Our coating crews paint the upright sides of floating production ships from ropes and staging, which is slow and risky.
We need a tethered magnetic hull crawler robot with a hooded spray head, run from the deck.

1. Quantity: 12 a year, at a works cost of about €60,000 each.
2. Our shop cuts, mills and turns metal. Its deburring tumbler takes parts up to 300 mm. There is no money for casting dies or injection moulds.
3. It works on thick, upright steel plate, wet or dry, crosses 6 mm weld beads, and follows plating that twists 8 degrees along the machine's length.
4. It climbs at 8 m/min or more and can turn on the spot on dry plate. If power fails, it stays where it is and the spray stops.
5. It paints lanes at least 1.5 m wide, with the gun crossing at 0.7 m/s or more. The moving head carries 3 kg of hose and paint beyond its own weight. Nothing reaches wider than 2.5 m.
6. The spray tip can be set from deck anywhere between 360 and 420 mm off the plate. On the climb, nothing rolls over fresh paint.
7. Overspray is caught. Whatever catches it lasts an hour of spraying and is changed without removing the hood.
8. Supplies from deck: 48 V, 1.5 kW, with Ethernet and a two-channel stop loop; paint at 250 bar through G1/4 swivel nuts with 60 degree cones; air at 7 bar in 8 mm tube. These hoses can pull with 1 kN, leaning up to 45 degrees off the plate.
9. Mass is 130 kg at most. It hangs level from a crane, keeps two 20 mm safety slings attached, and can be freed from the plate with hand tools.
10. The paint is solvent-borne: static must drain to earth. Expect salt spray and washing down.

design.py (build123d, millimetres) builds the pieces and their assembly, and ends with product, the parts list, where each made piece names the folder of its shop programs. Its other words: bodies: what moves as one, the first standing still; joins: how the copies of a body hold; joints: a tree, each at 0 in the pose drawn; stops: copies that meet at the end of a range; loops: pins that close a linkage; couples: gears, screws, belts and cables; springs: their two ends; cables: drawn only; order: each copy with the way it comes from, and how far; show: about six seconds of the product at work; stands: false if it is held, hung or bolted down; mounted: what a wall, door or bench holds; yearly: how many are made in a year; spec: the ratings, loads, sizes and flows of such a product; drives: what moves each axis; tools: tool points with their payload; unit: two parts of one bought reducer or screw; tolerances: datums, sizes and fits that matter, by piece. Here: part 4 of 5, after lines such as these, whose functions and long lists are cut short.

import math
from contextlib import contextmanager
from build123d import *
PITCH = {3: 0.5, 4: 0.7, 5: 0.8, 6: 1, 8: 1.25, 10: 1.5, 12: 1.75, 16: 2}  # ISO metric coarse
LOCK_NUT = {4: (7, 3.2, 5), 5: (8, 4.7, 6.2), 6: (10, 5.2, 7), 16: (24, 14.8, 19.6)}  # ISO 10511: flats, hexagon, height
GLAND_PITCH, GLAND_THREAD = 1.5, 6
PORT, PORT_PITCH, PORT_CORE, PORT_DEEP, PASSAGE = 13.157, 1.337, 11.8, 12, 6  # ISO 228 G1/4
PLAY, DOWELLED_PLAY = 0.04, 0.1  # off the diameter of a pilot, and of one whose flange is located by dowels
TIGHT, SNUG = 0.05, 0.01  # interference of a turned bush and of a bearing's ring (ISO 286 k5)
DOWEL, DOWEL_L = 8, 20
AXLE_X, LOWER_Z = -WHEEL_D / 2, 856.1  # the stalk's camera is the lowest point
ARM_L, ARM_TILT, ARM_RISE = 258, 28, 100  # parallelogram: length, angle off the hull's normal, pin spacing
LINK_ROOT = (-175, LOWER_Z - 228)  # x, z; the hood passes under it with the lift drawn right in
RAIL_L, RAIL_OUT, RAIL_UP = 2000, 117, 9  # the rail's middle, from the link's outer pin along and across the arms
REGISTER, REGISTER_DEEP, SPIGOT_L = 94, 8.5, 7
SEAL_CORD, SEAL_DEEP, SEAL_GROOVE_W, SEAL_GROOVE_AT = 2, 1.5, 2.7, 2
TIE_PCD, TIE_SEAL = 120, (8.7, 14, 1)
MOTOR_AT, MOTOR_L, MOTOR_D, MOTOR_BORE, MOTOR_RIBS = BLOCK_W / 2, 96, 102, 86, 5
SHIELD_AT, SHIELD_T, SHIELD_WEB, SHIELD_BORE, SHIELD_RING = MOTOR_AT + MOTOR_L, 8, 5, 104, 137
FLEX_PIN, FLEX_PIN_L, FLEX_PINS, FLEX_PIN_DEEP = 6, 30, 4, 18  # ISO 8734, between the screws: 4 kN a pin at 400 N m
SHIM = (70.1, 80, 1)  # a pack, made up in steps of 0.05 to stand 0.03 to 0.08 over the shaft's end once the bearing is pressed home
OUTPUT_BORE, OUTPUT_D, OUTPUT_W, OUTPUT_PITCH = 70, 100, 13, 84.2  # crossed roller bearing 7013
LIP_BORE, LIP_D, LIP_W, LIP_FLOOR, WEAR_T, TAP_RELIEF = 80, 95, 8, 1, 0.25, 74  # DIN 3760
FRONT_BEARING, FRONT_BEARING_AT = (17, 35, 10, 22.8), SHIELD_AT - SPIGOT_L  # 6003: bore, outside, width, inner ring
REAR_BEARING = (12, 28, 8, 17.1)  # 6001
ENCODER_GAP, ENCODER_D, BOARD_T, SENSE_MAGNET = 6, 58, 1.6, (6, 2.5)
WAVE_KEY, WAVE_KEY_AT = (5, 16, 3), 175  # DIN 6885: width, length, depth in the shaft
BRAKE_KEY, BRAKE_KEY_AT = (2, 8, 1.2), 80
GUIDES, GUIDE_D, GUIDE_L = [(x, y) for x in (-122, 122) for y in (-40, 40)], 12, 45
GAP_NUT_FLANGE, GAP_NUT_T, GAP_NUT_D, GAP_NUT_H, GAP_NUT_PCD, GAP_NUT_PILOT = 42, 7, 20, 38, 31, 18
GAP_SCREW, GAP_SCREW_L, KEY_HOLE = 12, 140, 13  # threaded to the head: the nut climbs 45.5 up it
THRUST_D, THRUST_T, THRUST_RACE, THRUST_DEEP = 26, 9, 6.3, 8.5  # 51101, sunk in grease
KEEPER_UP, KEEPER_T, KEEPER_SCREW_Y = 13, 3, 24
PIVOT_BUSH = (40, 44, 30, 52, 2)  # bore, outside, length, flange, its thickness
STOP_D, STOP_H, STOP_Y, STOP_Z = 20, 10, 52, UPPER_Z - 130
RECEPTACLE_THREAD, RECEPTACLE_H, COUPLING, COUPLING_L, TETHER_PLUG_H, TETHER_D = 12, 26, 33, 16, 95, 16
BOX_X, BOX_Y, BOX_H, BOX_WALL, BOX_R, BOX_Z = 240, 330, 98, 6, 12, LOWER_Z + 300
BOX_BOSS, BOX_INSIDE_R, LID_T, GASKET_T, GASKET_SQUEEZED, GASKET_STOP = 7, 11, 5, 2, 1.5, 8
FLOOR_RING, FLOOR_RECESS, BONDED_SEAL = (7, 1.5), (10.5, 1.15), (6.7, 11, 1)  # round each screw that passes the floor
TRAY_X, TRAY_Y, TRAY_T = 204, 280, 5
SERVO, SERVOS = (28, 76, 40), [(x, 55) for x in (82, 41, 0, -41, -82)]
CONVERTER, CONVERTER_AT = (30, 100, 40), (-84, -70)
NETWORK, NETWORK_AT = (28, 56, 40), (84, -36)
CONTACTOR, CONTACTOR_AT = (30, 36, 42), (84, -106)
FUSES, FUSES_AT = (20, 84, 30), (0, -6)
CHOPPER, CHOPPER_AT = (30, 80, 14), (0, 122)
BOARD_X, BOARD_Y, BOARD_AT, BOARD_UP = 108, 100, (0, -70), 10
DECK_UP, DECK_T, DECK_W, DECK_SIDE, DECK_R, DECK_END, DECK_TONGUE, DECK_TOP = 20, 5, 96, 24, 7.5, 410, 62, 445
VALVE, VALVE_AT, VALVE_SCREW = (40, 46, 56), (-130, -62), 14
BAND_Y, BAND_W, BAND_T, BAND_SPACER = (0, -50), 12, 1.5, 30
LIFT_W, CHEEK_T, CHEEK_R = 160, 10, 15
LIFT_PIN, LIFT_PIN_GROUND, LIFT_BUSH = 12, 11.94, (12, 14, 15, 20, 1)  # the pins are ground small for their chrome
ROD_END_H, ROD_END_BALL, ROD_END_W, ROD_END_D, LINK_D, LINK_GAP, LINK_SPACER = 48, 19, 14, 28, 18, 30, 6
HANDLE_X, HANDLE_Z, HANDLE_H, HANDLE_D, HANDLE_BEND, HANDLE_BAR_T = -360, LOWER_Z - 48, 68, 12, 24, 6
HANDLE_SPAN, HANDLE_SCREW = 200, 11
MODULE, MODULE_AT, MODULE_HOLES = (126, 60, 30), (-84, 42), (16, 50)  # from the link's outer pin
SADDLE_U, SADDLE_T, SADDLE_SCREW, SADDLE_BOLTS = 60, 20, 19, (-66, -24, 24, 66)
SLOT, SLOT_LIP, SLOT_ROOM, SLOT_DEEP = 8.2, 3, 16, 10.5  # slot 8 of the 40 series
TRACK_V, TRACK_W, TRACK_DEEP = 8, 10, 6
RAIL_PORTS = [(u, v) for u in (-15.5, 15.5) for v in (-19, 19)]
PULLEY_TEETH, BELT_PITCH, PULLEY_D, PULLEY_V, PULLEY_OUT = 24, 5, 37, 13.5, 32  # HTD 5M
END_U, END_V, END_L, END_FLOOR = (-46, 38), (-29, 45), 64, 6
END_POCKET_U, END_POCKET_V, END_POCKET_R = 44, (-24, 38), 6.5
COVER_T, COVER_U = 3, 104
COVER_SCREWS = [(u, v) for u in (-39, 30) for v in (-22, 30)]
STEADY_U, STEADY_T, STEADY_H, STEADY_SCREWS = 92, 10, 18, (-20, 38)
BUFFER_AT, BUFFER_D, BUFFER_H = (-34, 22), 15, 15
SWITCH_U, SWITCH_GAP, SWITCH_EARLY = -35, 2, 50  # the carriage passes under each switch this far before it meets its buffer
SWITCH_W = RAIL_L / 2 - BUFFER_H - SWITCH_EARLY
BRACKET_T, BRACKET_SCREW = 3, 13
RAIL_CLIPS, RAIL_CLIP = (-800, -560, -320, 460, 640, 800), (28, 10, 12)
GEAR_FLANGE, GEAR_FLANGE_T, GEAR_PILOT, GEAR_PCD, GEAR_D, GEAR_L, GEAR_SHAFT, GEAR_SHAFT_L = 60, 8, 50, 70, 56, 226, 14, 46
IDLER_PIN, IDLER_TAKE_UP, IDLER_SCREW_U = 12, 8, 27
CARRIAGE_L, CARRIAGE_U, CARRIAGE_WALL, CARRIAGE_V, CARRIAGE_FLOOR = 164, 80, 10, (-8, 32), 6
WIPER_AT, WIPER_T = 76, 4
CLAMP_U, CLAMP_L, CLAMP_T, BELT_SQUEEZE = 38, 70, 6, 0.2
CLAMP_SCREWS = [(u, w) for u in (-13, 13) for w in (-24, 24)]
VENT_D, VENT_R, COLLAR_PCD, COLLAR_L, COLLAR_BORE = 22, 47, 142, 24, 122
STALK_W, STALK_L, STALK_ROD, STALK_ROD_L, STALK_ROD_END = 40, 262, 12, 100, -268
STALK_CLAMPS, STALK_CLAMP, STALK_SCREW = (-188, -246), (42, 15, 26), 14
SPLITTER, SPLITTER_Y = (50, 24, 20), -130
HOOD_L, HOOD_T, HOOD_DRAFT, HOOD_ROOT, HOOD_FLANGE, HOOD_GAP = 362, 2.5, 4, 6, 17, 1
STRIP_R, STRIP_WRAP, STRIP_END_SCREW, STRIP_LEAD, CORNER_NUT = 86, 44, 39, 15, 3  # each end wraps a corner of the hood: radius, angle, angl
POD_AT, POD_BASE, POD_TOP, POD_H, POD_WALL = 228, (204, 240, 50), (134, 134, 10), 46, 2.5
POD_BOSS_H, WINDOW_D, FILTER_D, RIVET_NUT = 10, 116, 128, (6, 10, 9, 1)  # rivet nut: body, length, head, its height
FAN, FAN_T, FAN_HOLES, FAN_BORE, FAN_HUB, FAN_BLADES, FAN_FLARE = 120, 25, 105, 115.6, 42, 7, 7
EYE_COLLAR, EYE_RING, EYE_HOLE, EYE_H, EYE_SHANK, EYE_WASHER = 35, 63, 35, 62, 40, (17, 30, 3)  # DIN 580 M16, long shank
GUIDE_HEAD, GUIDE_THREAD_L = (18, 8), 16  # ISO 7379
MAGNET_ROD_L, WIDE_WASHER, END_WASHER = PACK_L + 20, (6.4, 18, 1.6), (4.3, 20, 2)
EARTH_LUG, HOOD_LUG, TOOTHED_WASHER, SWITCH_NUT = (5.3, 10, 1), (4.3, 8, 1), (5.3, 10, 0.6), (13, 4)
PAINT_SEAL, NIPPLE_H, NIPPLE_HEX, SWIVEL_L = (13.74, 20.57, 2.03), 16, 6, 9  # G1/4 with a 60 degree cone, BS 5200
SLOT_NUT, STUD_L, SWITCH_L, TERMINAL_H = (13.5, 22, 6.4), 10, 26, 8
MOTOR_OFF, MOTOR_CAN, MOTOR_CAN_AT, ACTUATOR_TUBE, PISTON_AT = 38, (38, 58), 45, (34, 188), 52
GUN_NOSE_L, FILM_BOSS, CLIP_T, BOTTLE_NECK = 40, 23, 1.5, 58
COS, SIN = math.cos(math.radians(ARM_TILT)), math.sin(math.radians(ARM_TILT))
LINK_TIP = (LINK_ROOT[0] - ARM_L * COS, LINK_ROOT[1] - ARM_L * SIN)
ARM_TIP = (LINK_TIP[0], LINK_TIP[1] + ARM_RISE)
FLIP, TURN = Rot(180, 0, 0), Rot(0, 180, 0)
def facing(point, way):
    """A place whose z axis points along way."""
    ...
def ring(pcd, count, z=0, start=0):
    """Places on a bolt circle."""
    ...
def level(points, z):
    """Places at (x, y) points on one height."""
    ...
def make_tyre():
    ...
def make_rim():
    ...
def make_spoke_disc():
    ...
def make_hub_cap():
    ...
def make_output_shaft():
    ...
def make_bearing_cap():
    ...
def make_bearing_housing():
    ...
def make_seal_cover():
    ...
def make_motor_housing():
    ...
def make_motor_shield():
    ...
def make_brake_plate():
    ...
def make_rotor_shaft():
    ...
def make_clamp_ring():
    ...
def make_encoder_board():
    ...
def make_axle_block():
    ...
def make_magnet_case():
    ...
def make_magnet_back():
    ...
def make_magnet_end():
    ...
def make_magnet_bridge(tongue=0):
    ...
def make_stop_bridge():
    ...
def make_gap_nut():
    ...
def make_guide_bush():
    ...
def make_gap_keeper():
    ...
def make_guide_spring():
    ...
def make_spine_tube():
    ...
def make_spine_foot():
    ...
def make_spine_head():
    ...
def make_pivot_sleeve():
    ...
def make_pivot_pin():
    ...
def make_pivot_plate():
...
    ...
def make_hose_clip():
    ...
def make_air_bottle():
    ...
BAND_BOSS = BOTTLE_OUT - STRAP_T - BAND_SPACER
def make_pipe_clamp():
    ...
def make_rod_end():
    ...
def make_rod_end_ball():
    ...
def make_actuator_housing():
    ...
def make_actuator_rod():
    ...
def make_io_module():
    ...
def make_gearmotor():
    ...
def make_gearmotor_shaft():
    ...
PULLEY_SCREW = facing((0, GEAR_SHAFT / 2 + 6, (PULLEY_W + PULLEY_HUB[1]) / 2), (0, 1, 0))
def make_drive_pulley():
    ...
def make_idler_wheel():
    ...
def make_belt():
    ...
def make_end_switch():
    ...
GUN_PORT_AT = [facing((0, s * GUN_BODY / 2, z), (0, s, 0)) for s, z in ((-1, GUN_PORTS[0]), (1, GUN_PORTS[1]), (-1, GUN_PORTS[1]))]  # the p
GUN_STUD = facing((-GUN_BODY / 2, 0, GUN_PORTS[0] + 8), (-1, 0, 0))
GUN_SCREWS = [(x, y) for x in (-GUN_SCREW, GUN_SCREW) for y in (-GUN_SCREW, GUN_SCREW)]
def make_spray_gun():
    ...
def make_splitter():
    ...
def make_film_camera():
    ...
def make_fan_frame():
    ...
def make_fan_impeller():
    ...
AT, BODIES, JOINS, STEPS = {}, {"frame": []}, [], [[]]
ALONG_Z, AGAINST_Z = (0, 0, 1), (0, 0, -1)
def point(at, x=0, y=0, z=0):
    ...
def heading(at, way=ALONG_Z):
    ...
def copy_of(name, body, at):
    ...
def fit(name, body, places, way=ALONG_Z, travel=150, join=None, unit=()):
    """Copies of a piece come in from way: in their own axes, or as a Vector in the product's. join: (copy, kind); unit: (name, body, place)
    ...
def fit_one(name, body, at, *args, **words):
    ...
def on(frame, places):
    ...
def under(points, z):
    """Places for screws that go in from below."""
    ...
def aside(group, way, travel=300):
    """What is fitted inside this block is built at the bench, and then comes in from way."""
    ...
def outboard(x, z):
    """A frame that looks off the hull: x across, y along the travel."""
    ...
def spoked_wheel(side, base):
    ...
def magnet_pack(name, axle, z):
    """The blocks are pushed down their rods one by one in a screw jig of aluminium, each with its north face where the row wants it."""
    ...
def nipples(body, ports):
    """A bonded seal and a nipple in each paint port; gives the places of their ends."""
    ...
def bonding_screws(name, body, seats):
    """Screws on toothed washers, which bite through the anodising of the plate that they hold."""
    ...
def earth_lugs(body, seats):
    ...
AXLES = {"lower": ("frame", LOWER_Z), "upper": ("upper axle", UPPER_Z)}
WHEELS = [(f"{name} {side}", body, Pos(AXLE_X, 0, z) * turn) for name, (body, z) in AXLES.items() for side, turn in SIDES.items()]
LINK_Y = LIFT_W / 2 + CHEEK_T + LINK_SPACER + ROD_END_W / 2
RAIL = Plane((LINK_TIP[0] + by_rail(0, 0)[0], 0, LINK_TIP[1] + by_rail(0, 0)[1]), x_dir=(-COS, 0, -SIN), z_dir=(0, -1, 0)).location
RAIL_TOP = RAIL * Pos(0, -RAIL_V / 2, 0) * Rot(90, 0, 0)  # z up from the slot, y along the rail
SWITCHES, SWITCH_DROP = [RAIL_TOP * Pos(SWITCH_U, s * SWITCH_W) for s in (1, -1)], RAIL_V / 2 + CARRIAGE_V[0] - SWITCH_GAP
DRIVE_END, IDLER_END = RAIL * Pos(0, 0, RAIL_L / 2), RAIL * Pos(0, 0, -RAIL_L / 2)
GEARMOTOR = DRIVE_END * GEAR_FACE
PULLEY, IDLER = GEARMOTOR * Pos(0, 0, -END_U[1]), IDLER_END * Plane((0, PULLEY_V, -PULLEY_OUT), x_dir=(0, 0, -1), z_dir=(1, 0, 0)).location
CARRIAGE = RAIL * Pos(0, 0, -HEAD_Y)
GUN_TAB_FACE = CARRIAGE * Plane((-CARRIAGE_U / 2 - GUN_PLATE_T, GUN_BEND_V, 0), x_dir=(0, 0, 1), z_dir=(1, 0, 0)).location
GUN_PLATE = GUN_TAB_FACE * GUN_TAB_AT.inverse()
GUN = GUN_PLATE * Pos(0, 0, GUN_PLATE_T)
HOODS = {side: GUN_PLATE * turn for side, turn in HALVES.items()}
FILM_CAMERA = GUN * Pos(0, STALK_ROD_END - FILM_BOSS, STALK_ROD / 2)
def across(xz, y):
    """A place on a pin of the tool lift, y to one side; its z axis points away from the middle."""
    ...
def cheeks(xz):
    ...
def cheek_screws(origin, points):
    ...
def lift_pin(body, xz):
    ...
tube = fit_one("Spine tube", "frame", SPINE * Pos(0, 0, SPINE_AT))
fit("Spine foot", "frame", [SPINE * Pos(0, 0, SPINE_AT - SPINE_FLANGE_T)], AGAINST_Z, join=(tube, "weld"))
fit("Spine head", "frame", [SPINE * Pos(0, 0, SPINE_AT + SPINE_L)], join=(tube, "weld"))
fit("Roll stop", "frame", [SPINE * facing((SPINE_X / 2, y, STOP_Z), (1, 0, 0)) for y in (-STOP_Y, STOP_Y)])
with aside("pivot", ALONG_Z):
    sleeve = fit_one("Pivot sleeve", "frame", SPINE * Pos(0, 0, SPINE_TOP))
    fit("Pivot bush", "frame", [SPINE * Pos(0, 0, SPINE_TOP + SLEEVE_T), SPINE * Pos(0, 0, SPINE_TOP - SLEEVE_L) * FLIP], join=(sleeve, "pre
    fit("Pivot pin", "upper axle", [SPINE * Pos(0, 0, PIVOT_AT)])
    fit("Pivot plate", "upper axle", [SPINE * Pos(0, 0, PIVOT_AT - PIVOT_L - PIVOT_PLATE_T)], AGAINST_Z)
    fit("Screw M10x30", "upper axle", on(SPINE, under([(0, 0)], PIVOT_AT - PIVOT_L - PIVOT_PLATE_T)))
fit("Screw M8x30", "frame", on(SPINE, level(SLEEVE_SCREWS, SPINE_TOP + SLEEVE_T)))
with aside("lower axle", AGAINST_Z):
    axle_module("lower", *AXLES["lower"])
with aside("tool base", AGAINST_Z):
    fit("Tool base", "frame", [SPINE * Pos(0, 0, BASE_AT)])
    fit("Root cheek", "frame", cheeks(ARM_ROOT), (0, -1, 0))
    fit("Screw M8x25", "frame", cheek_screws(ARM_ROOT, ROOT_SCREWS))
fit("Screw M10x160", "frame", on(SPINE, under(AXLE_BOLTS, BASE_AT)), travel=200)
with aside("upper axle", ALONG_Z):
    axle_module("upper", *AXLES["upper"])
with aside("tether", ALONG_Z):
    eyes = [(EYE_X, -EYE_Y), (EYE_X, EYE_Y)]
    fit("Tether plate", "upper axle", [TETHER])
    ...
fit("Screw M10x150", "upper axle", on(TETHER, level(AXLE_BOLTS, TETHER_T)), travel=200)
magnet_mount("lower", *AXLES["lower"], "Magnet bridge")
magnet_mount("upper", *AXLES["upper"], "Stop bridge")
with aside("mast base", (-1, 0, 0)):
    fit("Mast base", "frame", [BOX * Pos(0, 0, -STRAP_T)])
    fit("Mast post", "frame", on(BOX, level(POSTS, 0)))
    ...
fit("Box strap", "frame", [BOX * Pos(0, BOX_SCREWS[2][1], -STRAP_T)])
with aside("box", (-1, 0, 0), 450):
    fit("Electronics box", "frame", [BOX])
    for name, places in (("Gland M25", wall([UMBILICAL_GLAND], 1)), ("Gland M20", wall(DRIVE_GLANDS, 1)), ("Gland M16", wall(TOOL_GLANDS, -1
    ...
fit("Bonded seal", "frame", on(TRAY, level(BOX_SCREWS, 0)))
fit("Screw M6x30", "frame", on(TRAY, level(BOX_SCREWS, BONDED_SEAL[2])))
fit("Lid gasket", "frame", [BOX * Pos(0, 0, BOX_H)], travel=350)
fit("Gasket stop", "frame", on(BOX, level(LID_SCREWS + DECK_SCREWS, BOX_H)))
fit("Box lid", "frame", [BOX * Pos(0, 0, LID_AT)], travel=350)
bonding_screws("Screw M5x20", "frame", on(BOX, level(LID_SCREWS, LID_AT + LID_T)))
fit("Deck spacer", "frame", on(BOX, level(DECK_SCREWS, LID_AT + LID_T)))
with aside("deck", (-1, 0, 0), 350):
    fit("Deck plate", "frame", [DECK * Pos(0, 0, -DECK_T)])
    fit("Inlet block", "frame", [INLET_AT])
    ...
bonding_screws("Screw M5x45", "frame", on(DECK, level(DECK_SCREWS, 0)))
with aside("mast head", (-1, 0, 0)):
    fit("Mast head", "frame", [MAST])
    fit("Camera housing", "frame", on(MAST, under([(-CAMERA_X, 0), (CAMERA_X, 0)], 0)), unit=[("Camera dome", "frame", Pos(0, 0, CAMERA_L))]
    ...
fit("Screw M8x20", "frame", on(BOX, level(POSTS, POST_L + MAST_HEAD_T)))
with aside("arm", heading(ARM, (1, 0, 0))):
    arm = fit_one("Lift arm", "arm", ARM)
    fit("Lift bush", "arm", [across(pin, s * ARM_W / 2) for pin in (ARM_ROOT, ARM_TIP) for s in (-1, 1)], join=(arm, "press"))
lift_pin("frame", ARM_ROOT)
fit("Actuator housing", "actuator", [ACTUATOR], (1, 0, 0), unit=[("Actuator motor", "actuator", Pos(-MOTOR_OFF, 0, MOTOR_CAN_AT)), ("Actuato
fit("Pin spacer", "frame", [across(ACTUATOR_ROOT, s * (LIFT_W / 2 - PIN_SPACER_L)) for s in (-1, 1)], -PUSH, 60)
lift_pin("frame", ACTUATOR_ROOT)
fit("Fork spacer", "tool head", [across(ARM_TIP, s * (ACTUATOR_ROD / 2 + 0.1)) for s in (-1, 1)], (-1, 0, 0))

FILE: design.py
with aside("handle", (-1, 0, 0)):
    grip = outboard(HANDLE_X, HANDLE_Z)
    fit("Handle bar", "frame", [grip])
    fit("Handle", "frame", [grip * Pos(0, 0, HANDLE_BAR_T)])
    fit("Screw M6x16", "frame", on(grip, under([(s * HANDLE_SPAN / 2, 0) for s in (-1, 1)], 0)))
fit("Screw M5x16", "frame", on(grip, level([(s * (LIFT_W + CHEEK_T) / 2, t * HANDLE_SCREW) for s in (-1, 1) for t in (-1, 1)], HANDLE_BAR_T)))

# traverse, built on its rail
with aside("traverse", (-1, 0, 0)):
    rail = fit_one("Cross rail", "tool head", RAIL)
    saddle_bolts = [(0, w) for w in SADDLE_BOLTS]
    switch_bolts = [s * SWITCH_W + t * BRACKET_SCREW for s in (-1, 1) for t in (-1, 1)]
    for w in sorted([*SADDLE_BOLTS, *switch_bolts, *RAIL_CLIPS]):
        if w in RAIL_CLIPS:
            fit("Rail clip", "tool head", [RAIL_TOP * Pos(0, w)], (0, 1, 0), RAIL_L / 2 + 40 - w, (rail, "clamp"))
        else:
            fit("Slot nut", "tool head", [RAIL_TOP * Pos(0, w, -SLOT_LIP)], (0, 1, 0), RAIL_L / 2 + 40 - w)
    earth_lugs("tool head", [RAIL * RAIL_STUD])
    with aside("carriage", heading(RAIL), RAIL_L / 2):
        fit("Carriage", "carriage", [CARRIAGE])
        sliders = [CARRIAGE * Plane((s * (CARRIAGE_U / 2 - CARRIAGE_WALL), TRACK_V, 0), x_dir=(0, 0, 1), z_dir=(-s, 0, 0)).location for s in (-1, 1)]
        fit("Slider", "carriage", sliders, (1, 0, 0), CARRIAGE_L + 10)
        fit("Screw M5x20", "carriage", on(CARRIAGE, SLIDER_SCREWS))
        fit("Wiper", "carriage", [slider * Pos(s * WIPER_AT, 0, SLIDER_BASE) for slider in sliders for s in (-1, 1)], travel=12)
    for switch in SWITCHES:
        with aside(f"switch {len(AT.get('End switch', ()))}", heading(RAIL_TOP), 60):
            fit("Switch bracket", "tool head", [switch * Pos(-SWITCH_U, 0)])
            fit("End switch", "tool head", [switch * Pos(0, 0, -SWITCH_DROP)])
            fit("Switch nut", "tool head", [switch * FLIP, switch * Pos(0, 0, BRACKET_T)], travel=40)
    fit("Screw M6x12", "tool head", on(RAIL_TOP, level([(0, w) for w in switch_bolts], BRACKET_T)))
    for name, end, turn in (("Drive head", DRIVE_END, Pos()), ("Idler head", IDLER_END, FLIP)):
        with aside(name.lower(), heading(end * turn)):
            fit(name, "tool head", [end])
            fit("End buffer", "tool head", [end * Pos(*BUFFER_AT) * turn * FLIP])
        fit("Screw M5x20", "tool head", [end * Pos(u, v) * turn * Pos(0, 0, END_FLOOR) for u, v in RAIL_PORTS])
    fit("Drive pulley", "drive pulley", [PULLEY], (0, 1, 0))
    fit("Gearmotor", "tool head", [GEARMOTOR], unit=[("Gearmotor shaft", "drive pulley", Pos())])
    fit("Screw M5x16", "tool head", on(GEARMOTOR, ring(GEAR_PCD, 4, GEAR_FLANGE_T, 45)), travel=30)
    fit("Set screw M5x6", "drive pulley", [PULLEY * PULLEY_SCREW])
    fit("Idler wheel", "idler", [IDLER], (1, 0, 0), unit=[("Idler sleeve", "tool head", Pos(0, 0, 0.2 - END_POCKET_U / 2))])
    fit("Idler pin", "tool head", [IDLER])
    STEPS[-1].append({"put": [copy_of("Belt", "tool head", RAIL * Pos(0, PULLEY_V) * Rot(0, 90, 0))], "in_place": "threaded"})
    belt_face = CARRIAGE * Pos(0, CARRIAGE_V[1]) * Rot(-90, 0, 0)
    fit("Belt clamp", "carriage", [belt_face])
    fit("Screw M4x12", "carriage", on(belt_face, level(CLAMP_SCREWS, CLAMP_T)))
    with aside("drive cover", heading(DRIVE_END)):
        fit("Drive cover", "tool head", [DRIVE_END * Pos(0, 0, END_L)])
        fit("Cover saddle", "tool head", [DRIVE_END * Plane.YZ.offset(STEADY_U - STEADY_T / 2).location], (0, -1, 0))
        fit("Button screw M4x10", "tool head", on(DRIVE_END, level(STEADY_HOLES, END_L + COVER_T)))
    fit("Idler cover", "tool head", [IDLER_END * Pos(0, 0, -END_L - COVER_T)], AGAINST_Z)
    fit("Button screw M4x10", "tool head", on(DRIVE_END, level(COVER_SCREWS, END_L + COVER_T)) + on(IDLER_END, under(COVER_SCREWS, -END_L - COVER_T)))
    fit("Screw M5x40", "tool head", on(IDLER_END, under([(s * IDLER_SCREW_U, PULLEY_V) for s in (-1, 1)], -END_L - COVER_T)))  # these draw the belt tight
    fit("Rail saddle", "tool head", [RAIL_TOP * Pos(0, 0, SADDLE_T / 2)])
    fit("Screw M6x30", "tool head", on(RAIL_TOP, level(saddle_bolts, SADDLE_T)))
    fit("Head cheek", "tool head", cheeks(LINK_TIP), (0, 1, 0))
    fit("Screw M8x25", "tool head", cheek_screws(LINK_TIP, SADDLE_SCREWS))
    module = cheeks(LINK_TIP)[0] * Pos(*MODULE_AT, CHEEK_T)
    fit("Input module", "tool head", [module])
    fit("Screw M5x40", "tool head", on(module, level([(x, 0) for x in MODULE_HOLES], MODULE[2])))
lift_pin("tool head", ARM_TIP)
for side, s in (("near", -1), ("far", 1)):
    link = Plane((LINK_ROOT[0], s * LINK_Y, LINK_ROOT[1]), x_dir=(-SIN, 0, COS), z_dir=(-COS, 0, -SIN)).location
    eyes = [("frame", LINK_ROOT, link * FLIP), ("tool head", LINK_TIP, link * Pos(0, 0, ARM_L))]
    for body, pin, _ in eyes:
        fit("Link spacer", body, [across(pin, s * (LIFT_W / 2 + CHEEK_T))], travel=30)
    with aside(f"{side} link", (0, s, 0), 40):
        fit("Lift link", f"{side} link", [link * Pos(0, 0, LINK_GAP)])
        for body, _, eye in eyes:
            fit("Thin nut M10", f"{side} link", [eye * Pos(0, 0, -LINK_GAP)])
            fit("Rod end", f"{side} link", [eye], unit=[("Rod end ball", body, Rot(90, 0, 0))])
    for body, pin, _ in eyes:
        fit("Screw M10x30", body, [across(pin, s * (LINK_Y + ROD_END_W / 2))], travel=40)

# spray head
with aside("gun plate", heading(GUN_TAB_FACE, AGAINST_Z), 60):
    fit("Gun plate", "carriage", [GUN_PLATE])
    fit("Spray gun", "carriage", [GUN])
    bonding_screws("Screw M5x16", "carriage", on(GUN_PLATE, under(GUN_SCREWS, 0)))
    fit("Paint fitting", "carriage", nipples("carriage", on(GUN, GUN_PORT_AT[:1])), travel=30)
    earth_lugs("carriage", [GUN * GUN_STUD])
    fit("Air fitting", "carriage", on(GUN, GUN_PORT_AT[1:]), travel=30)
    fit("Splitter", "carriage", [GUN * Pos(0, SPLITTER_Y)])
    fit("Screw M4x35", "carriage", on(GUN, level(SPLITTER_SCREWS, SPLITTER[2])))
    fit("Lock nut M4", "carriage", on(GUN_PLATE, under(SPLITTER_SCREWS, 0)))
    fit("Stalk rod", "carriage", [GUN * Pos(0, STALK_ROD_END, STALK_ROD / 2) * Rot(-90, 0, 0)], (0, -1, 0))
    fit("Stalk clamp", "carriage", [GUN * Pos(0, y) * Rot(90, 0, 0) for y in STALK_CLAMPS], (0, 1, 0))
    fit("Screw M5x16", "carriage", on(GUN_PLATE, under(STALK_SCREWS, 0)))
    fit("Film camera", "carriage", [FILM_CAMERA], (0, -1, 0))
fit("Screw M6x16", "carriage", on(GUN_TAB_FACE, under(GUN_TAB_HOLES, 0)), travel=40)
with aside("collar", heading(GUN_PLATE, AGAINST_Z)):
    collar = fit_one("Hood collar", "carriage", GUN_PLATE)
    fit("Neck insert", "carriage", [hood * at * Pos(0, 0, -HOOD_T) for hood in HOODS.values() for at in NECK_SCREWS], travel=30, join=(collar, "press"))
fit("Screw M5x40", "carriage", on(GUN, ring(COLLAR_PCD, 4, 0, 45)), travel=60)
fit("Lock nut M5", "carriage", on(GUN_PLATE, [p * FLIP for p in ring(COLLAR_PCD, 4, -COLLAR_L, 45)]), travel=60)
for side, hood in HOODS.items():
    pod, strip = hood * POD_FACE, hood * STRIP_AT
    with aside(f"{side} hood", heading(hood)):
        half = fit_one("Hood half", "carriage", hood)
        fit("Rivet nut", "carriage", on(pod, POD_SEATS), travel=30, join=(half, "crimp"))  # the pod comes off from outside, for a fresh pad
        with aside(f"{side} pod", heading(pod)):
            fit("Fan pod", "carriage", [pod])
            fit("Fan grommet", "carriage", [pod * POD_LEAD_AT], travel=30)
            fit("Fan frame", "carriage", [pod * Pos(0, 0, POD_H - FAN_T)], unit=[("Fan impeller", f"{side} fan", Pos())])
            fit("Button screw M4x35", "carriage", on(pod, ring(FAN_HOLES * math.sqrt(2), 4, POD_H, 45)))
            fit("Lock nut M4", "carriage", on(pod, [p * FLIP for p in ring(FAN_HOLES * math.sqrt(2), 4, POD_H - FAN_T - 3, 45)]))
            fit("Filter pad", "carriage", [pod], AGAINST_Z)
        fit("Screw M4x20", "carriage", [pod * at * Pos(0, 0, POD_BOSS_H) for at in POD_SEATS])
        fit("Edge strip", "carriage", [strip])
        fit("Button screw M4x12", "carriage", on(strip, STRIP_HOLES))
        for seats, depth in ((STRIP_SEATS, HOOD_T), (STRIP_END_SEATS, CORNER_NUT)):
            fit("Lock nut M4", "carriage", [strip * at * Pos(0, 0, -depth) * FLIP for at in seats], travel=60)
    fit("Button screw M4x10", "carriage", on(hood, NECK_SCREWS), travel=40)
fit("Button screw M4x12", "carriage", on(HOODS["near"], level(SEAM_HOLES, HOOD_T)), travel=30)
HOOD_EARTH, *seam_nuts = on(HOODS["near"], under(SEAM_HOLES, -HOOD_T))
fit("Hood lug", "carriage", [HOOD_EARTH], travel=30)
fit("Lock nut M4", "carriage", [HOOD_EARTH * Pos(0, 0, HOOD_LUG[2]), *seam_nuts], travel=30)

# the wheels, and last of all the magnets, which are wound right out at once: the tyres then keep them 41 mm off any steel
for side, _, base in WHEELS:
    spoked_wheel(side, base)
for name, (body, z) in AXLES.items():
    magnet_pack(name, body, z)


def placed(name, piece):
    return [at * piece for at in AT[name]]


if __name__ == "__main__":
    assembly = Compound(children=[
        *placed("Spine tube", make_spine_tube()),  # Spine tube
        *placed("Spine foot", make_spine_foot()),  # Spine foot
        *placed("Spine head", make_spine_head()),  # Spine head
        *placed("Roll stop", make_buffer(STOP_D, STOP_H, 6)),  # Roll stop
        *placed("Pivot sleeve", make_pivot_sleeve()),  # Pivot sleeve
        *placed("Pivot bush", make_flanged_bush(PIVOT_BUSH)),  # Pivot bush
        *placed("Pivot pin", make_pivot_pin()),  # Pivot pin
        *placed("Pivot plate", make_pivot_plate()),  # Pivot plate
        *placed("Axle block", make_axle_block()),  # Axle block
        *placed("Dowel", make_ring(0, DOWEL, DOWEL_L)),  # Dowel
        *placed("Gland M20", make_gland(20)),  # Gland M20
        *placed("Motor housing", make_motor_housing()),  # Motor housing
        *placed("O-ring", make_o_ring(REGISTER - 2 * SEAL_DEEP)),  # O-ring
        *placed("Front bearing outer ring", make_outer_ring(FRONT_BEARING)),  # Front bearing outer ring
        *placed("Front bearing inner ring", make_inner_ring(FRONT_BEARING)),  # Front bearing inner ring
        *placed("Stator stack", make_stator_stack()),  # Stator stack
        *placed("Stator windings", make_stator_windings()),  # Stator windings
        *placed("Rotor shaft", make_rotor_shaft()),  # Rotor shaft
        *placed("Rotor ring", make_rotor_ring()),  # Rotor ring
        *placed("Sense magnet", make_ring(0, *SENSE_MAGNET)),  # Sense magnet
        *placed("Rear bearing inner ring", make_inner_ring(REAR_BEARING)),  # Rear bearing inner ring
        *placed("Rear bearing outer ring", make_outer_ring(REAR_BEARING)),  # Rear bearing outer ring
        *placed("Reducer key", make_key(WAVE_KEY)),  # Reducer key
        *placed("Brake key", make_key(BRAKE_KEY)),  # Brake key
        *placed("Motor shield", make_motor_shield()),  # Motor shield
        *placed("Shield O-ring", make_o_ring(MOTOR_BORE - 2 * SEAL_DEEP)),  # Shield O-ring
        *placed("Housing O-ring", make_o_ring(SHIELD_RING - 2 * SEAL_DEEP)),  # Housing O-ring
        *placed("Brake plate", make_brake_plate()),  # Brake plate
        *placed("Brake body", make_brake_body()),  # Brake body
        *placed("Brake disc", make_brake_disc()),  # Brake disc
        *placed("Encoder spacer", make_ring(3.2, 6, ENCODER_GAP)),  # Encoder spacer
        *placed("Encoder board", make_encoder_board()),  # Encoder board
        *placed("Tie seal", make_ring(*TIE_SEAL)),  # Tie seal
        *placed("Wave generator", make_wave_generator()),  # Wave generator
        *placed("End washer", make_ring(*END_WASHER)),  # End washer
        *placed("Bearing housing", make_bearing_housing()),  # Bearing housing
        *placed("Output bearing outer ring", make_roller_ring(OUTPUT_PITCH + 0.1, OUTPUT_D)),  # Output bearing outer ring
        *placed("Output bearing inner ring", make_roller_ring(OUTPUT_BORE, OUTPUT_PITCH - 0.1)),  # Output bearing inner ring
        *placed("Seal cover", make_seal_cover()),  # Seal cover
        *placed("Cover O-ring", make_o_ring(OUTPUT_D - 2 * SEAL_DEEP)),  # Cover O-ring
        *placed("Lip seal", make_lip_seal()),  # Lip seal
        *placed("Output shaft", make_output_shaft()),  # Output shaft
        *placed("Wear sleeve", make_ring(LIP_BORE - TIGHT, LIP_BORE + 2 * WEAR_T, LIP_FLOOR + LIP_W)),  # Wear sleeve
        *placed("Flexspline pin", make_ring(0, FLEX_PIN, FLEX_PIN_L)),  # Flexspline pin
        *placed("Bearing shim", make_ring(*SHIM)),  # Bearing shim
        *placed("Bearing cap", make_bearing_cap()),  # Bearing cap
        *placed("Flexspline", make_flexspline()),  # Flexspline
        *placed("Clamp ring", make_clamp_ring()),  # Clamp ring
        *placed("Circular spline", make_circular_spline()),  # Circular spline
        *placed("Tool base", make_tool_base()),  # Tool base
        *placed("Root cheek", make_root_cheek()),  # Root cheek
        *placed("Tether plate", make_tether_plate()),  # Tether plate
        *placed("Eye bolt", make_eye_bolt()),  # Eye bolt
        *placed("Washer M16", make_ring(*EYE_WASHER)),  # Washer M16
        *placed("Tether socket", make_tether_socket()),  # Tether socket
        *placed("Tether receptacle", make_receptacle()),  # Tether receptacle
        *placed("Tether plug", make_tether_plug()),  # Tether plug
        *placed("Gland M25", make_gland(25)),  # Gland M25
        *placed("Magnet bridge", make_magnet_bridge()),  # Magnet bridge
        *placed("Guide spring", make_guide_spring()),  # Guide spring
        *placed("Magnet block", make_magnet_block()),  # Magnet block
        *placed("Side magnet", make_magnet_block()),  # Side magnet
        *placed("Magnet end", make_magnet_end()),  # Magnet end
        *placed("Threaded rod", make_threaded_rod()),  # Threaded rod
        *placed("Magnet case", make_magnet_case()),  # Magnet case
        *placed("Magnet back", make_magnet_back()),  # Magnet back
        *placed("Guide bush", make_guide_bush()),  # Guide bush
        *placed("Gap nut", make_gap_nut()),  # Gap nut
        *placed("Guide screw", make_shoulder_screw()),  # Guide screw
        *placed("Thrust bearing housing washer", make_ring(GAP_SCREW + 1, THRUST_D, THRUST_RACE)),  # Thrust bearing housing washer
        *placed("Thrust bearing shaft washer", make_ring(GAP_SCREW + PLAY, THRUST_D - 0.2, THRUST_T - THRUST_RACE)),  # Thrust bearing shaft washer
        *placed("Gap screw", make_cap_screw(GAP_SCREW, GAP_SCREW_L)),  # Gap screw
        *placed("Keeper spacer", make_ring(5.3, 10, KEEPER_UP)),  # Keeper spacer
        *placed("Gap keeper", make_gap_keeper()),  # Gap keeper
        *placed("Stop bridge", make_stop_bridge()),  # Stop bridge
        *placed("Mast base", make_mast_base()),  # Mast base
        *placed("Mast post", make_mast_post()),  # Mast post
        *placed("Bottle spacer", make_ring(8.4, 15, BAND_SPACER)),  # Bottle spacer
        *placed("Air bottle", make_air_bottle()),  # Air bottle
        *placed("Pipe clamp", make_pipe_clamp()),  # Pipe clamp
        *placed("Box strap", make_box_strap()),  # Box strap
        *placed("Electronics box", make_electronics_box()),  # Electronics box
        *placed("Gland M16", make_gland(16)),  # Gland M16
        *placed("Floor O-ring", make_o_ring(*FLOOR_RING)),  # Floor O-ring
        *placed("Board tray", make_board_tray()),  # Board tray
        *placed("Servo drive", make_unit(SERVO)),  # Servo drive
        *placed("Converter", make_unit(CONVERTER)),  # Converter
        *placed("Network switch", make_unit(NETWORK)),  # Network switch
        *placed("Contactor", make_unit(CONTACTOR)),  # Contactor
        *placed("Fuse block", make_unit(FUSES)),  # Fuse block
        *placed("Brake chopper", make_unit(CHOPPER)),  # Brake chopper
        *placed("Standoff", make_standoff()),  # Standoff
        *placed("Control board", make_control_board()),  # Control board
        *placed("Bonded seal", make_ring(*BONDED_SEAL)),  # Bonded seal
        *placed("Lid gasket", make_lid_gasket()),  # Lid gasket
        *placed("Gasket stop", make_ring(5.3, GASKET_STOP, GASKET_SQUEEZED)),  # Gasket stop
        *placed("Box lid", make_box_lid()),  # Box lid
        *placed("Deck spacer", make_ring(5.3, 10, DECK_UP)),  # Deck spacer
        *placed("Deck plate", make_deck_plate()),  # Deck plate
        *placed("Inlet block", make_inlet_block()),  # Inlet block
        *placed("Paint manifold", make_paint_manifold()),  # Paint manifold
        *placed("Toothed washer", make_ring(*TOOTHED_WASHER)),  # Toothed washer
        *placed("Earth lug", make_ring(*EARTH_LUG)),  # Earth lug
        *placed("Paint seal", make_ring(*PAINT_SEAL)),  # Paint seal
        *placed("Paint nipple", make_nipple()),  # Paint nipple
        *placed("Paint regulator", make_regulator()),  # Paint regulator
        *placed("Paint fitting", make_hose_end()),  # Paint fitting
        *placed("Air fitting", make_air_fitting()),  # Air fitting
        *placed("Mast head", make_mast_head()),  # Mast head
        *placed("Camera housing", make_camera_housing()),  # Camera housing
        *placed("Camera dome", make_camera_dome()),  # Camera dome
        *placed("Gun valve", make_gun_valve()),  # Gun valve
        *placed("Hose clip", make_hose_clip()),  # Hose clip
        *placed("Lift arm", make_lift_arm()),  # Lift arm
        *placed("Lift bush", make_flanged_bush(LIFT_BUSH)),  # Lift bush
        *placed("Lift pin", make_lift_pin()),  # Lift pin
        *placed("Wide washer", make_ring(*WIDE_WASHER)),  # Wide washer
        *placed("Actuator housing", make_actuator_housing()),  # Actuator housing
        *placed("Actuator motor", make_ring(0, *MOTOR_CAN)),  # Actuator motor
        *placed("Actuator rod", make_actuator_rod()),  # Actuator rod
        *placed("Pin spacer", make_pin_spacer()),  # Pin spacer
        *placed("Fork spacer", make_fork_spacer()),  # Fork spacer
        *placed("Handle bar", make_handle_bar()),  # Handle bar
        *placed("Handle", make_handle()),  # Handle
        *placed("Cross rail", make_cross_rail()),  # Cross rail
        *placed("Slot nut", make_slot_nut()),  # Slot nut
        *placed("Rail clip", make_rail_clip()),  # Rail clip
        *placed("Carriage", make_carriage()),  # Carriage
        *placed("Slider", make_slider()),  # Slider
        *placed("Wiper", make_wiper()),  # Wiper
        *placed("Switch bracket", make_switch_bracket()),  # Switch bracket
        *placed("Drive head", make_drive_head()),  # Drive head
        *placed("End buffer", make_buffer(BUFFER_D, BUFFER_H, 4)),  # End buffer
        *placed("End switch", make_end_switch()),  # End switch
        *placed("Switch nut", make_nut(8, *SWITCH_NUT, SWITCH_NUT[1])),  # Switch nut
        *placed("Idler head", make_idler_head()),  # Idler head
        *placed("Drive pulley", make_drive_pulley()),  # Drive pulley
        *placed("Gearmotor", make_gearmotor()),  # Gearmotor
        *placed("Gearmotor shaft", make_gearmotor_shaft()),  # Gearmotor shaft
        *placed("Idler wheel", make_idler_wheel()),  # Idler wheel
        *placed("Idler sleeve", make_ring(IDLER_PIN, IDLER_PIN + 6, END_POCKET_U - 0.4)),  # Idler sleeve
        *placed("Idler pin", make_idler_pin()),  # Idler pin
        *placed("Belt", make_belt()),  # Belt
        *placed("Belt clamp", make_belt_clamp()),  # Belt clamp
        *placed("Drive cover", make_drive_cover()),  # Drive cover
        *placed("Cover saddle", make_cover_saddle()),  # Cover saddle
        *placed("Idler cover", make_idler_cover()),  # Idler cover
        *placed("Rail saddle", make_rail_saddle()),  # Rail saddle
        *placed("Head cheek", make_head_cheek()),  # Head cheek
        *placed("Input module", make_io_module()),  # Input module
        *placed("Link spacer", make_ring(10.5, 15, LINK_SPACER)),  # Link spacer
        *placed("Lift link", make_lift_link()),  # Lift link
        *placed("Rod end", make_rod_end()),  # Rod end
        *placed("Rod end ball", make_rod_end_ball()),  # Rod end ball
        *placed("Gun plate", make_gun_plate()),  # Gun plate
        *placed("Spray gun", make_spray_gun()),  # Spray gun
        *placed("Splitter", make_splitter()),  # Splitter
        *placed("Stalk rod", make_stalk_rod()),  # Stalk rod
        *placed("Stalk clamp", make_stalk_clamp()),  # Stalk clamp
        *placed("Film camera", make_film_camera()),  # Film camera
        *placed("Hood collar", make_hood_collar()),  # Hood collar
        *placed("Neck insert", make_insert()),  # Neck insert

        *placed("Hood half", make_hood_half()),  # Hood half
        *placed("Rivet nut", make_rivet_nut()),  # Rivet nut
        *placed("Fan pod", make_fan_pod()),  # Fan pod
        *placed("Fan grommet", make_grommet()),  # Fan grommet
        *placed("Fan frame", make_fan_frame()),  # Fan frame
        *placed("Fan impeller", make_fan_impeller()),  # Fan impeller
        *placed("Filter pad", make_ring(0, FILTER_D, POD_H - FAN_T - 3)),  # Filter pad
        *placed("Edge strip", make_edge_strip()),  # Edge strip
        *placed("Hood lug", make_ring(*HOOD_LUG)),  # Hood lug
        *placed("Rim", make_rim()),  # Rim
        *placed("Tyre", make_tyre()),  # Tyre
        *placed("Spoke disc", make_spoke_disc()),  # Spoke disc
        *placed("Hub cap", make_hub_cap()),  # Hub cap
        *placed("Alloy screw M6x30", make_cap_screw(6, 30)),  # Alloy screw M6x30
        *placed("Alloy screw M6x35", make_cap_screw(6, 35)),  # Alloy screw M6x35
        *placed("Button screw M4x10", make_button_screw(4, 10)),  # Button screw M4x10
        *placed("Button screw M4x12", make_button_screw(4, 12)),  # Button screw M4x12
        *placed("Button screw M4x35", make_button_screw(4, 35)),  # Button screw M4x35
        *placed("Button screw M5x12", make_button_screw(5, 12)),  # Button screw M5x12
        *placed("Button screw M5x16", make_button_screw(5, 16)),  # Button screw M5x16
        *placed("Lock nut M4", make_nut(4, *LOCK_NUT[4])),  # Lock nut M4
        *placed("Lock nut M5", make_nut(5, *LOCK_NUT[5])),  # Lock nut M5
        *placed("Lock nut M6", make_nut(6, *LOCK_NUT[6])),  # Lock nut M6
        *placed("Lock nut M16", make_nut(16, *LOCK_NUT[16])),  # Lock nut M16
        *placed("Screw M3x6", make_cap_screw(3, 6)),  # Screw M3x6
        *placed("Screw M3x45", make_cap_screw(3, 45)),  # Screw M3x45
        *placed("Screw M4x12", make_cap_screw(4, 12)),  # Screw M4x12
        *placed("Screw M4x20", make_cap_screw(4, 20)),  # Screw M4x20
        *placed("Screw M4x35", make_cap_screw(4, 35)),  # Screw M4x35
        *placed("Screw M5x10", make_cap_screw(5, 10)),  # Screw M5x10
        *placed("Screw M5x14", make_cap_screw(5, 14)),  # Screw M5x14
        *placed("Screw M5x16", make_cap_screw(5, 16)),  # Screw M5x16
        *placed("Screw M5x20", make_cap_screw(5, 20)),  # Screw M5x20
        *placed("Screw M5x25", make_cap_screw(5, 25)),  # Screw M5x25
        *placed("Screw M5x40", make_cap_screw(5, 40)),  # Screw M5x40
        *placed("Screw M5x45", make_cap_screw(5, 45)),  # Screw M5x45
        *placed("Screw M6x10", make_cap_screw(6, 10)),  # Screw M6x10
        *placed("Screw M6x12", make_cap_screw(6, 12)),  # Screw M6x12
        *placed("Screw M6x14", make_cap_screw(6, 14)),  # Screw M6x14
        *placed("Screw M6x16", make_cap_screw(6, 16)),  # Screw M6x16
        *placed("Screw M6x20", make_cap_screw(6, 20)),  # Screw M6x20
        *placed("Screw M6x30", make_cap_screw(6, 30)),  # Screw M6x30
        *placed("Screw M8x20", make_cap_screw(8, 20)),  # Screw M8x20
        *placed("Screw M8x25", make_cap_screw(8, 25)),  # Screw M8x25
        *placed("Screw M8x30", make_cap_screw(8, 30)),  # Screw M8x30
        *placed("Screw M8x50", make_cap_screw(8, 50)),  # Screw M8x50
        *placed("Screw M8x130", make_cap_screw(8, 130)),  # Screw M8x130
        *placed("Screw M10x30", make_cap_screw(10, 30)),  # Screw M10x30
        *placed("Screw M10x150", make_cap_screw(10, 150)),  # Screw M10x150
        *placed("Screw M10x160", make_cap_screw(10, 160)),  # Screw M10x160
        *placed("Set screw M5x6", make_set_screw(5, 6)),  # Set screw M5x6
        *placed("Sunk screw M8x30", make_sunk_screw(8, 30)),  # Sunk screw M8x30
        *placed("Thin nut M10", make_nut(10, 16, 5, 5)),  # Thin nut M10
    ])


# ================================================================ what each piece is
ALUMINIUM, STAINLESS, STEEL = "aluminium 6061-T6", "stainless steel 316", "alloy steel 42CrMo4"
BLACK, DARK, GREY, BRIGHT = "#1d1d20 anodised", "#45454a anodised", "#8a8785 anodised", "#c4c7ca anodised"
MADE = {
    (ALUMINIUM, BLACK): ["Hub cap", "Electronics box", "Box strap", "Mast base", "Mast post", "Mast head", "Idler head", "Idler cover", "Root cheek", "Handle bar", "Stalk clamp", "Tool base"],
    (ALUMINIUM, DARK): ["Bearing housing", "Seal cover", "Output shaft", "Motor housing", "Motor shield", "Axle block", "Magnet back", "Magnet bridge", "Stop bridge", "Tether plate", "Inlet block", "Paint manifold", "Pivot sleeve", "Lift arm"],
    (ALUMINIUM, GREY): ["Rim", "Spoke disc", "Tether socket", "Drive head", "Drive cover", "Cover saddle"],
    (ALUMINIUM, BRIGHT): ["Spine tube", "Spine foot", "Spine head", "Box lid", "Board tray", "Magnet end", "Head cheek", "Rail saddle", "Lift link", "Carriage", "Belt clamp"],
    ("aluminium 6063-T6", "#2c3038 anodised"): ["Cross rail"],
    ("aluminium 7075-T6", "aluminium"): ["Rotor shaft", "Bearing cap"],
    ("aluminium 5052-H32", BRIGHT): ["Gun plate", "Switch bracket"],
    ("aluminium 5052-H32", DARK): ["Deck plate"],
    (STAINLESS, "stainless steel"): ["Magnet case", "Gap keeper", "Pivot pin", "Pivot plate", "Handle", "Idler pin", "Stalk rod"],
    (STEEL, "ground steel"): ["Brake plate"],
    (STEEL, "blackened steel"): ["Clamp ring"],
    (STEEL, "chrome"): ["Lift pin"],
    ("phosphor bronze", "bronze"): ["Gap nut"],
    ("stainless steel 304", "stainless steel"): ["Guide spring"],
    ("acetal (POM)", "black plastic"): ["Slider", "Guide bush", "Pin spacer", "Fork spacer"],
    ("rubber", "#4a857b rubber"): ["Tyre"],  # millable polyurethane rubber (AU) of 90 Shore A, cured onto the blasted and primed rim
    ("rubber EPDM", "black rubber"): ["Lid gasket"],
    ("HDPE", "#38363a plastic"): ["Hood half"],
    ("PP", "#38363a plastic"): ["Edge strip"],
    ("PA12", "#38363a plastic"): ["Fan pod", "Hood collar"],
    ("FR4", "green"): ["Control board", "Encoder board"],
}


def thread(male, d, at, depth, pitch=None):
    """A thread that runs from a place against its z axis."""
    return {"male": male, "d": d, "pitch": pitch or PITCH[d], "from": point(at), "to": point(at, z=-depth)}


def bought(name, material, finish, grams, *threads, **words):
    return {"bought": name, "material": material, "finish": finish, "grams": grams, **({"threads": list(threads)} if threads else {}), **words}


def port(male, at):
    return thread(male, PORT, at, PORT_DEEP - 3 * male, PORT_PITCH)


SWIVEL, SWIVEL_STUD = thread(False, PORT, Pos(), SWIVEL_L, PORT_PITCH), thread(True, PORT, Pos(0, 0, NIPPLE_H), NIPPLE_H - NIPPLE_HEX, PORT_PITCH)
REDUCER, MOTOR = "strain wave reducer, cup component set 40, 160 to 1, 294 N m, boss with four pin holes 6 H7", "frameless torque motor 85 x 23, bore 51, 2.4 N m, Hall sensors"
BRAKE, OUTPUT_BEARING = "spring-applied brake 1 N m, 24 V, bore 8, 56 x 29", "crossed roller bearing 70 x 100 x 13, split outer ring, 27.7 kN"
FRONT_UNIT, REAR_UNIT = "sealed deep groove ball bearing 6003-2RS, 17 x 35 x 10", "sealed deep groove ball bearing 6001-2RS, 12 x 28 x 8"  # their lips keep the reducer's grease from motor and brake
THRUST_BEARING, MAGNET_GRADE = "thrust ball bearing 51101, 12 x 26 x 9, stainless", "neodymium block N45, 30 x 110 x 25, two holes, epoxy coated, north face marked"
LIFTER, ROD_END = "electric linear actuator 24 V, 1500 N, 6 mm/s, stroke 100, eyes 12 with bronze bushes, potentiometer, IP66", "stainless rod end M10, male, bore 10, lined"
SERVO_UNIT = "servo gearmotor 48 V 200 W with encoder, brake and planetary gearbox 7 to 1, IP67"
IDLER_UNIT, CAMERA = "toothed idler HTD 5M, 24 teeth, on sealed bearings, bore 12", "pan and tilt dome camera with lamp, 24 V 12 W, Ethernet, IP68"
FAN_UNIT = "axial fan with brushless motor, 120 x 120 x 25, 24 V 4 W, 135 m3/h, tacho, encapsulated IP68, ATEX II 2G"  # light plastic blades, class MS1 of IEC 62368-1: it needs no guard
PIECES = {name: {"folder": name.lower().replace(" ", "_"), "material": material, "finish": finish} for (material, finish), names in MADE.items() for name in names}
PIECES["Gap nut"]["threads"] = [thread(False, GAP_SCREW, Pos(0, 0, GAP_NUT_H), GAP_NUT_H + 4)]
STANDARDS = {"Screw": "ISO4762", "Button screw": "ISO7380", "Set screw": "ISO4026", "Lock nut": "ISO10511", "Thin nut": "ISO4035", "Sunk screw": "ISO10642"}
PIECES |= {name: {"bought": f"{STANDARDS[kind]} {size}", "material": STAINLESS, "finish": "stainless steel"} for name in AT for kind, _, size in [name.rpartition(" ")] if kind in STANDARDS}
PIECES |= {name: {"bought": f"ISO4762 {name.split()[-1]}", "material": STEEL, "finish": "blackened steel"} for name in AT if name.startswith("Alloy screw")}  # class 12.9
PIECES |= {f"Gland M{d}": bought(f"brass cable gland M{d} x 1.5, IP68", "brass", "nickel-plated", grams, thread(True, d, Pos(), GLAND_THREAD, GLAND_PITCH)) for d, grams in ((16, 28), (20, 47), (25, 70))}
PIECES |= {
    "Front bearing outer ring": bought(FRONT_UNIT, "bearing steel 100Cr6", "steel", 27), "Front bearing inner ring": bought(FRONT_UNIT, "bearing steel 100Cr6", "steel", 12),
    "Rear bearing outer ring": bought(REAR_UNIT, "bearing steel 100Cr6", "steel", 16), "Rear bearing inner ring": bought(REAR_UNIT, "bearing steel 100Cr6", "steel", 6),
    **{name: {"bought": f"ORING {d - 2 * SEAL_DEEP:g}x{SEAL_CORD}", "material": "rubber NBR"}
       for name, d in (("O-ring", REGISTER), ("Shield O-ring", MOTOR_BORE), ("Housing O-ring", SHIELD_RING), ("Cover O-ring", OUTPUT_D))},
    "Neck insert": {"bought": "INSERT M4x8"},
    "Gap screw": bought(f"fully threaded socket head cap screw M{GAP_SCREW} x {GAP_SCREW_L}, thread up to the head, stainless A4-70", STAINLESS, "stainless steel", 124, thread(True, GAP_SCREW, Pos(), GAP_SCREW_L)),
    "Sense magnet": bought("neodymium encoder magnet N35H, disc 6 x 2.5, magnetised across its diameter", "neodymium", "nickel", 0.5),
    "Floor O-ring": {"bought": "ORING 7x1.5", "material": "rubber NBR"},
    "Washer M16": {"bought": "ISO7089 M16", "material": STAINLESS},
    "Dowel": {"bought": "ISO2338 8x20", "material": STAINLESS},
    "Threaded rod": {"bought": f"ROD M6x{MAGNET_ROD_L}", "material": STAINLESS},
    "Circular spline": bought(REDUCER, "ductile iron", "steel", 850),
    "Flexspline": bought(REDUCER, "alloy steel", "steel", 340),
    "Wave generator": bought(REDUCER, "bearing steel", "steel", 510),
    "Stator stack": bought(MOTOR, "laminated silicon steel", "steel", 291),
    "Stator windings": bought(MOTOR, "copper, potted", "copper", 170),
    "Rotor ring": bought(MOTOR, "steel ring with neodymium magnets", "nickel", 191),
    "Brake body": bought(BRAKE, "mild steel S235", "zinc steel", 305),
    "Brake disc": bought(BRAKE, "steel hub, aluminium disc with linings", "black", 25),
    "Output bearing outer ring": bought(OUTPUT_BEARING, "bearing steel 100Cr6", "ground steel", 200),
    "Output bearing inner ring": bought(OUTPUT_BEARING, "bearing steel 100Cr6", "ground steel", 150),
    "Lip seal": bought("rotary shaft seal 80 x 95 x 8, type AS, nbr", "rubber NBR", "black rubber", 36),
    "Wear sleeve": bought("shaft wear sleeve 80 x 9, wall 0.25, stainless, ground", "stainless steel", "stainless steel", 4.5),
    "Flexspline pin": bought(f"hardened dowel pin {FLEX_PIN} m6 x {FLEX_PIN_L}, steel, ISO 8734", "hardened steel, 60 HRC", "ground steel", 6.66),
    "Bearing shim": bought("shim rings 70 x 80, steel, 0.1 to 0.5 thick, as a pack of 1", "steel", "steel", 9.2),
    "Tie seal": bought("self-centring bonded seal M8, 8.7 x 14 x 1, stainless with nbr lip", STAINLESS, "stainless steel", 0.6),
    "Reducer key": bought("parallel key DIN6885 A 5 x 5 x 16, steel C45", "steel C45", "steel", 2.9),
    "Brake key": bought("parallel key DIN6885 A 2 x 2 x 8, steel C45", "steel C45", "steel", 0.2),
    "End washer": bought("shaft end washer 4.3 x 20 x 2", "steel", "zinc steel", 4.7),
    "Wide washer": bought("large or penny washer ISO7093 M6, 18 x 1.6, stainless A4", STAINLESS, "stainless steel", 2.8),
    "Thrust bearing housing washer": bought(THRUST_BEARING, "stainless steel 420", "ground steel", 13.6),  # with the balls and their cage
    "Thrust bearing shaft washer": bought(THRUST_BEARING, "stainless steel 420", "ground steel", 8.4),
    "Encoder spacer": bought("aluminium round spacer M3 x 6, plain, outside 6", "aluminium", "aluminium", 0.3),
    "Keeper spacer": bought("aluminium round spacer M5 x 13, plain, outside 10", "aluminium", "aluminium", 2),
    "Gasket stop": bought("aluminium round spacer M5 x 1.5, plain, outside 8", "aluminium", "aluminium", 0.1),
    "Bonded seal": bought("self-centring bonded seal M6, 6.7 x 11 x 1, stainless with nbr lip", STAINLESS, "stainless steel", 0.4),
    "Earth lug": bought("ring terminal M5, tinned copper", "copper", "tin", 0.5),
    "Hood lug": bought("ring terminal M4, tinned copper", "copper", "tin", 0.4),
    "Toothed washer": bought("serrated lock washer DIN6798 A M5, stainless A4", STAINLESS, "stainless steel", 0.2),
    "Rivet nut": bought("blind rivet nut M4, flat head, sheet 0.5-3, steel", "zinc steel", "zinc steel", 1.4, thread(False, 4, Pos(0, 0, 4.5 - RIVET_NUT[1]), 4.5)),
    "Rail clip": bought("twist-in cable clip for profile, slot 8, nylon", "PA6", "white plastic", 2),
    "Wiper": bought("felt wiper 4 x 10 x 6", "felt", "dark grey felt", 0.1),
    "Switch nut": bought("lock nut M8 x 1 for the inductive switch", STAINLESS, "stainless steel", 3, thread(False, 8, Pos(0, 0, SWITCH_NUT[1]), SWITCH_NUT[1], 1)),
    "Deck spacer": bought("aluminium round spacer M5 x 20, plain, outside 10", "aluminium", "aluminium", 3),
    "Bottle spacer": bought("aluminium round spacer M8 x 30, plain, outside 15", "aluminium", "aluminium", 10),
    "Link spacer": bought("rod end spacer 10.5 x 15 x 6, stainless", STAINLESS, "stainless steel", 4),
    "Standoff": bought("male-female hexagon standoff M3 x 10 + 4, 5.5 across flats, brass", "brass", "nickel-plated", 2, thread(True, 3, Pos(), TRAY_T - 1), thread(False, 3, Pos(0, 0, BOARD_UP), 7)),
    "Pivot bush": bought("flanged plain bush 40 x 44 x 30, flange 52, plastic", "acetal (POM)", "grey plastic", 13),
    "Lift bush": bought("flanged plain bush 12 x 14 x 15, flange 20, plastic", "acetal (POM)", "grey plastic", 1.1),
    "Roll stop": bought("rubber buffer 20 x 10, one stud M6", "rubber", "black rubber", 9, thread(True, 6, Pos(), STUD_L)),
    "End buffer": bought("rubber buffer 15 x 15, one stud M4", "rubber", "black rubber", 5, thread(True, 4, Pos(), STUD_L)),
    "Tether receptacle": bought("hybrid receptacle with moulded tail, 2 x 50 A, 4 signals and Ethernet, M25 x 1.5, IP68", STAINLESS, "stainless steel", 140,
                                thread(True, 25, Pos(), RECEPTACLE_THREAD, GLAND_PITCH), thread(True, COUPLING, Pos(0, 0, RECEPTACLE_H), COUPLING_L, GLAND_PITCH)),
    "Tether plug": bought("hybrid plug with coupling ring and boot, moulded on the tether, IP68", "rubber", "#4a4846 rubber", 170, thread(False, COUPLING, Pos(), COUPLING_L, GLAND_PITCH)),
    "Magnet block": bought(f"{MAGNET_GRADE}, magnetised through the 25", "neodymium", "nickel", 600),
    "Side magnet": bought(f"{MAGNET_GRADE}, magnetised along the 30", "neodymium", "nickel", 600),
    "Guide screw": bought("shoulder screw 12 x 45, M10, ISO 7379, stainless", STAINLESS, "stainless steel", 62, thread(True, 10, Pos(0, 0, -GUIDE_L), GUIDE_THREAD_L)),
    "Eye bolt": bought("eye bolt DIN580 M16, long shank 40, 700 kg, stainless A4", STAINLESS, "stainless steel", 285, thread(True, 16, Pos(), EYE_SHANK)),
    "Slot nut": bought("T-slot nut for profile, slot 8, M6, stainless", STAINLESS, "stainless steel", 14, thread(False, 6, Pos(), SLOT_NUT[2])),
    "Servo drive": bought("servo drive 48 V, 12 A, 25 A peak, CANopen, brake output with its own supply, two isolated safe torque off inputs", "aluminium", "aluminium", 130),
    "Converter": bought("DC-DC converter 48 V to 24 V, 8 A, with input fuse", "aluminium", "aluminium", 260),
    "Network switch": bought("Ethernet switch, 5 ports, with CAN gateway, 24 V 3 W", "aluminium", "blue paint", 110),
    "Contactor": bought("DC contactor 48 V 60 A with main fuse 50 A and mirror contact, coil 24 V", "plastic", "black plastic", 120),
    "Fuse block": bought("fuse block 58 V, six ways with return bar, fuses 15 A", "plastic", "black plastic", 70),
    "Brake chopper": bought("brake chopper 48 V with its resistor, 150 W", "aluminium", "aluminium", 80),
    "Paint regulator": bought("airless paint pressure regulator G1/4, swivel nut at the inlet, 350 bar", STAINLESS, "stainless steel", 1300, SWIVEL, port(False, REGULATOR_OUTLET)),
    "Paint fitting": bought("swaged hose fitting G1/4, swivel nut with sealing cone, 350 bar, stainless", STAINLESS, "stainless steel", 50, SWIVEL),
    "Paint nipple": bought("double nipple G1/4 with sealing cone, 350 bar, stainless", STAINLESS, "stainless steel", 30, thread(True, PORT, Pos(), PORT_DEEP - 1, PORT_PITCH), SWIVEL_STUD),
    "Paint seal": bought("self-centring bonded seal G1/4, 13.74 x 20.57 x 2.03, stainless with fkm lip", STAINLESS, "stainless steel", 2.3),
    "Air fitting": bought("push-in fitting G1/4 with sealing ring, tube 8, nickel-plated brass", "brass", "nickel-plated", 22, port(True, Pos())),
    "Gun valve": bought("solenoid valve 5/2, 24 V 3 W, spring return, push-in ports", "aluminium", "white paint", 230, *[thread(False, 6, FLIP * Pos(0, s * VALVE_SCREW), 11) for s in (-1, 1)]),
    "Air bottle": bought("air reservoir 1.2 l, 16 bar, with tee, check valve and bleed", "aluminium", "#35373d paint", 650),
    "Pipe clamp": bought("two-screw pipe clamp 94, boss M8, stainless", STAINLESS, "stainless steel", 85, thread(False, 8, facing((0, BAND_BOSS, 0), (0, 1, 0)), 11.5)),
    "Hose clip": bought("P-clip 30, M6, stainless", STAINLESS, "blackened steel", 22),
    "Camera housing": bought(CAMERA, "aluminium", "black paint", 1500, *[thread(False, 6, FLIP * at, 11) for at in level(CAMERA_SCREWS, 0)]),
    "Camera dome": bought(CAMERA, "PC", "#121216 plastic", 180),
    "Actuator housing": bought(LIFTER, "aluminium", "black paint", 450),
    "Actuator motor": bought(LIFTER, "steel", "#7a1428 paint", 273),
    "Actuator rod": bought(LIFTER, "stainless steel", "chrome", 277),
    "Rod end": bought(ROD_END, STAINLESS, "stainless steel", 37, thread(True, 10, Pos(0, 0, 29 - ROD_END_H), 29)),
    "Rod end ball": bought(ROD_END, "stainless steel", "chrome", 17),
    "Input module": bought("sealed input module for two switches, 24 V, CANopen, IP67", "aluminium", "white paint", 320),
    "Gearmotor": bought(SERVO_UNIT, "aluminium and steel", "#dcd8d2 paint", 2100),
    "Gearmotor shaft": bought(SERVO_UNIT, "steel", "steel", 90),
    "Drive pulley": bought("timing pulley HTD 5M, 24 teeth, 15 wide, bore 14, keyed", "aluminium", "aluminium", 59, thread(False, 5, PULLEY_SCREW, 6)),
    "Idler wheel": bought(IDLER_UNIT, "aluminium", "aluminium", 55),
    "Idler sleeve": bought(IDLER_UNIT, "stainless steel", "stainless steel", 48),
    "Belt": bought("timing belt HTD 5M, 15 wide, open, steel cords, 4245 long", "rubber", "black rubber", 260, flexible=True),
    "End switch": bought("short inductive switch M8 x 1, non-flush, 6 mm on all metals, 24 V, IP68", STAINLESS, "stainless steel", 14, thread(True, 8, Pos(0, 0, SWITCH_L), SWITCH_L, 1)),
    "Spray gun": bought("automatic airless spray gun with tip, 350 bar, air piloted", STAINLESS, "stainless steel", 900, *[port(False, at) for at in GUN_PORT_AT],
                        *[thread(False, 5, FLIP * at, 13) for at in level(GUN_SCREWS, 0)], thread(False, 5, GUN_STUD, 13)),
    "Splitter": bought("M12 distributor, three ways, IP67", "PA6", "black plastic", 45),
    "Film camera": bought("bullet camera with lamp, 24 V 3 W, IP68", "aluminium", "#3a3a3e paint", 140, thread(False, 8, facing((0, FILM_BOSS, 0), (0, 1, 0)), 12)),
    "Fan grommet": bought("rubber grommet for an 8 mm hole, 8 x 5, 1.5 mm panel", "rubber", "black rubber", 0.5, flexible=True),
    "Fan frame": bought(FAN_UNIT, "PBT-GF30", "#b9bcbc plastic", 101),
    "Fan impeller": bought(FAN_UNIT, "PBT-GF30", "black plastic", 70),
    "Filter pad": bought("paint-stop filter pad 128 x 18", "felt", "dark grey felt", 6),
}


# ================================================================ cables and hoses
CHASSIS = Pos(0, 0, LOWER_Z)
X, Y, Z, MX, MY, MZ = (1, 0, 0), (0, 1, 0), (0, 0, 1), (-1, 0, 0), (0, -1, 0), (0, 0, -1)


def cable(d, finish, *runs):
    """Each run is a body, a frame and points (x, y, z) or (x, y, z, direction) in that frame."""
    stations = [(body, Vector(point(frame, *p[:3])), heading(frame, p[3]) if len(p) > 3 else None) for body, frame, *points in runs for p in points]
    through = []
    for k, (body, here, way) in enumerate(stations):
        legs = [(b[1] - a[1]).normalized() for a, b in zip(stations[max(k - 1, 0):k + 1], stations[max(k - 1, 0) + 1:k + 2])]
        through.append([body, [round(c, 2) for c in here], [round(c, 3) for c in Vector(way or sum(legs, Vector())).normalized()]])
    return {"d": d, "finish": finish, "through": through}


def leaving(body, mouth, height=0, straight=0):
    return (body, mouth, (0, 0, height, Z), *[(0, 0, height + straight, Z)] * bool(straight))


def entering(body, mouth, height=0, straight=0):
    return (body, mouth, *[(0, 0, height + straight, MZ)] * bool(straight), (0, 0, height, MZ))


GREEN, YELLOW, BLUE, NAVY, PURPLE, SOOT, RED = (f"{colour} rubber" for colour in ("#35c23c", "#d6c95a", "#1fa3dc", "#2456a8", "#8d3f9a", "black", "red"))
WALL_Y, TERMINALS = BOX_Y / 2, BOX_WALL + TRAY_T + SERVO[2] + TERMINAL_H
SERVO_TOP, SERVO_FOOT = SERVOS[0][1] + SERVO[1] / 2, SERVOS[0][1] - SERVO[1] / 2
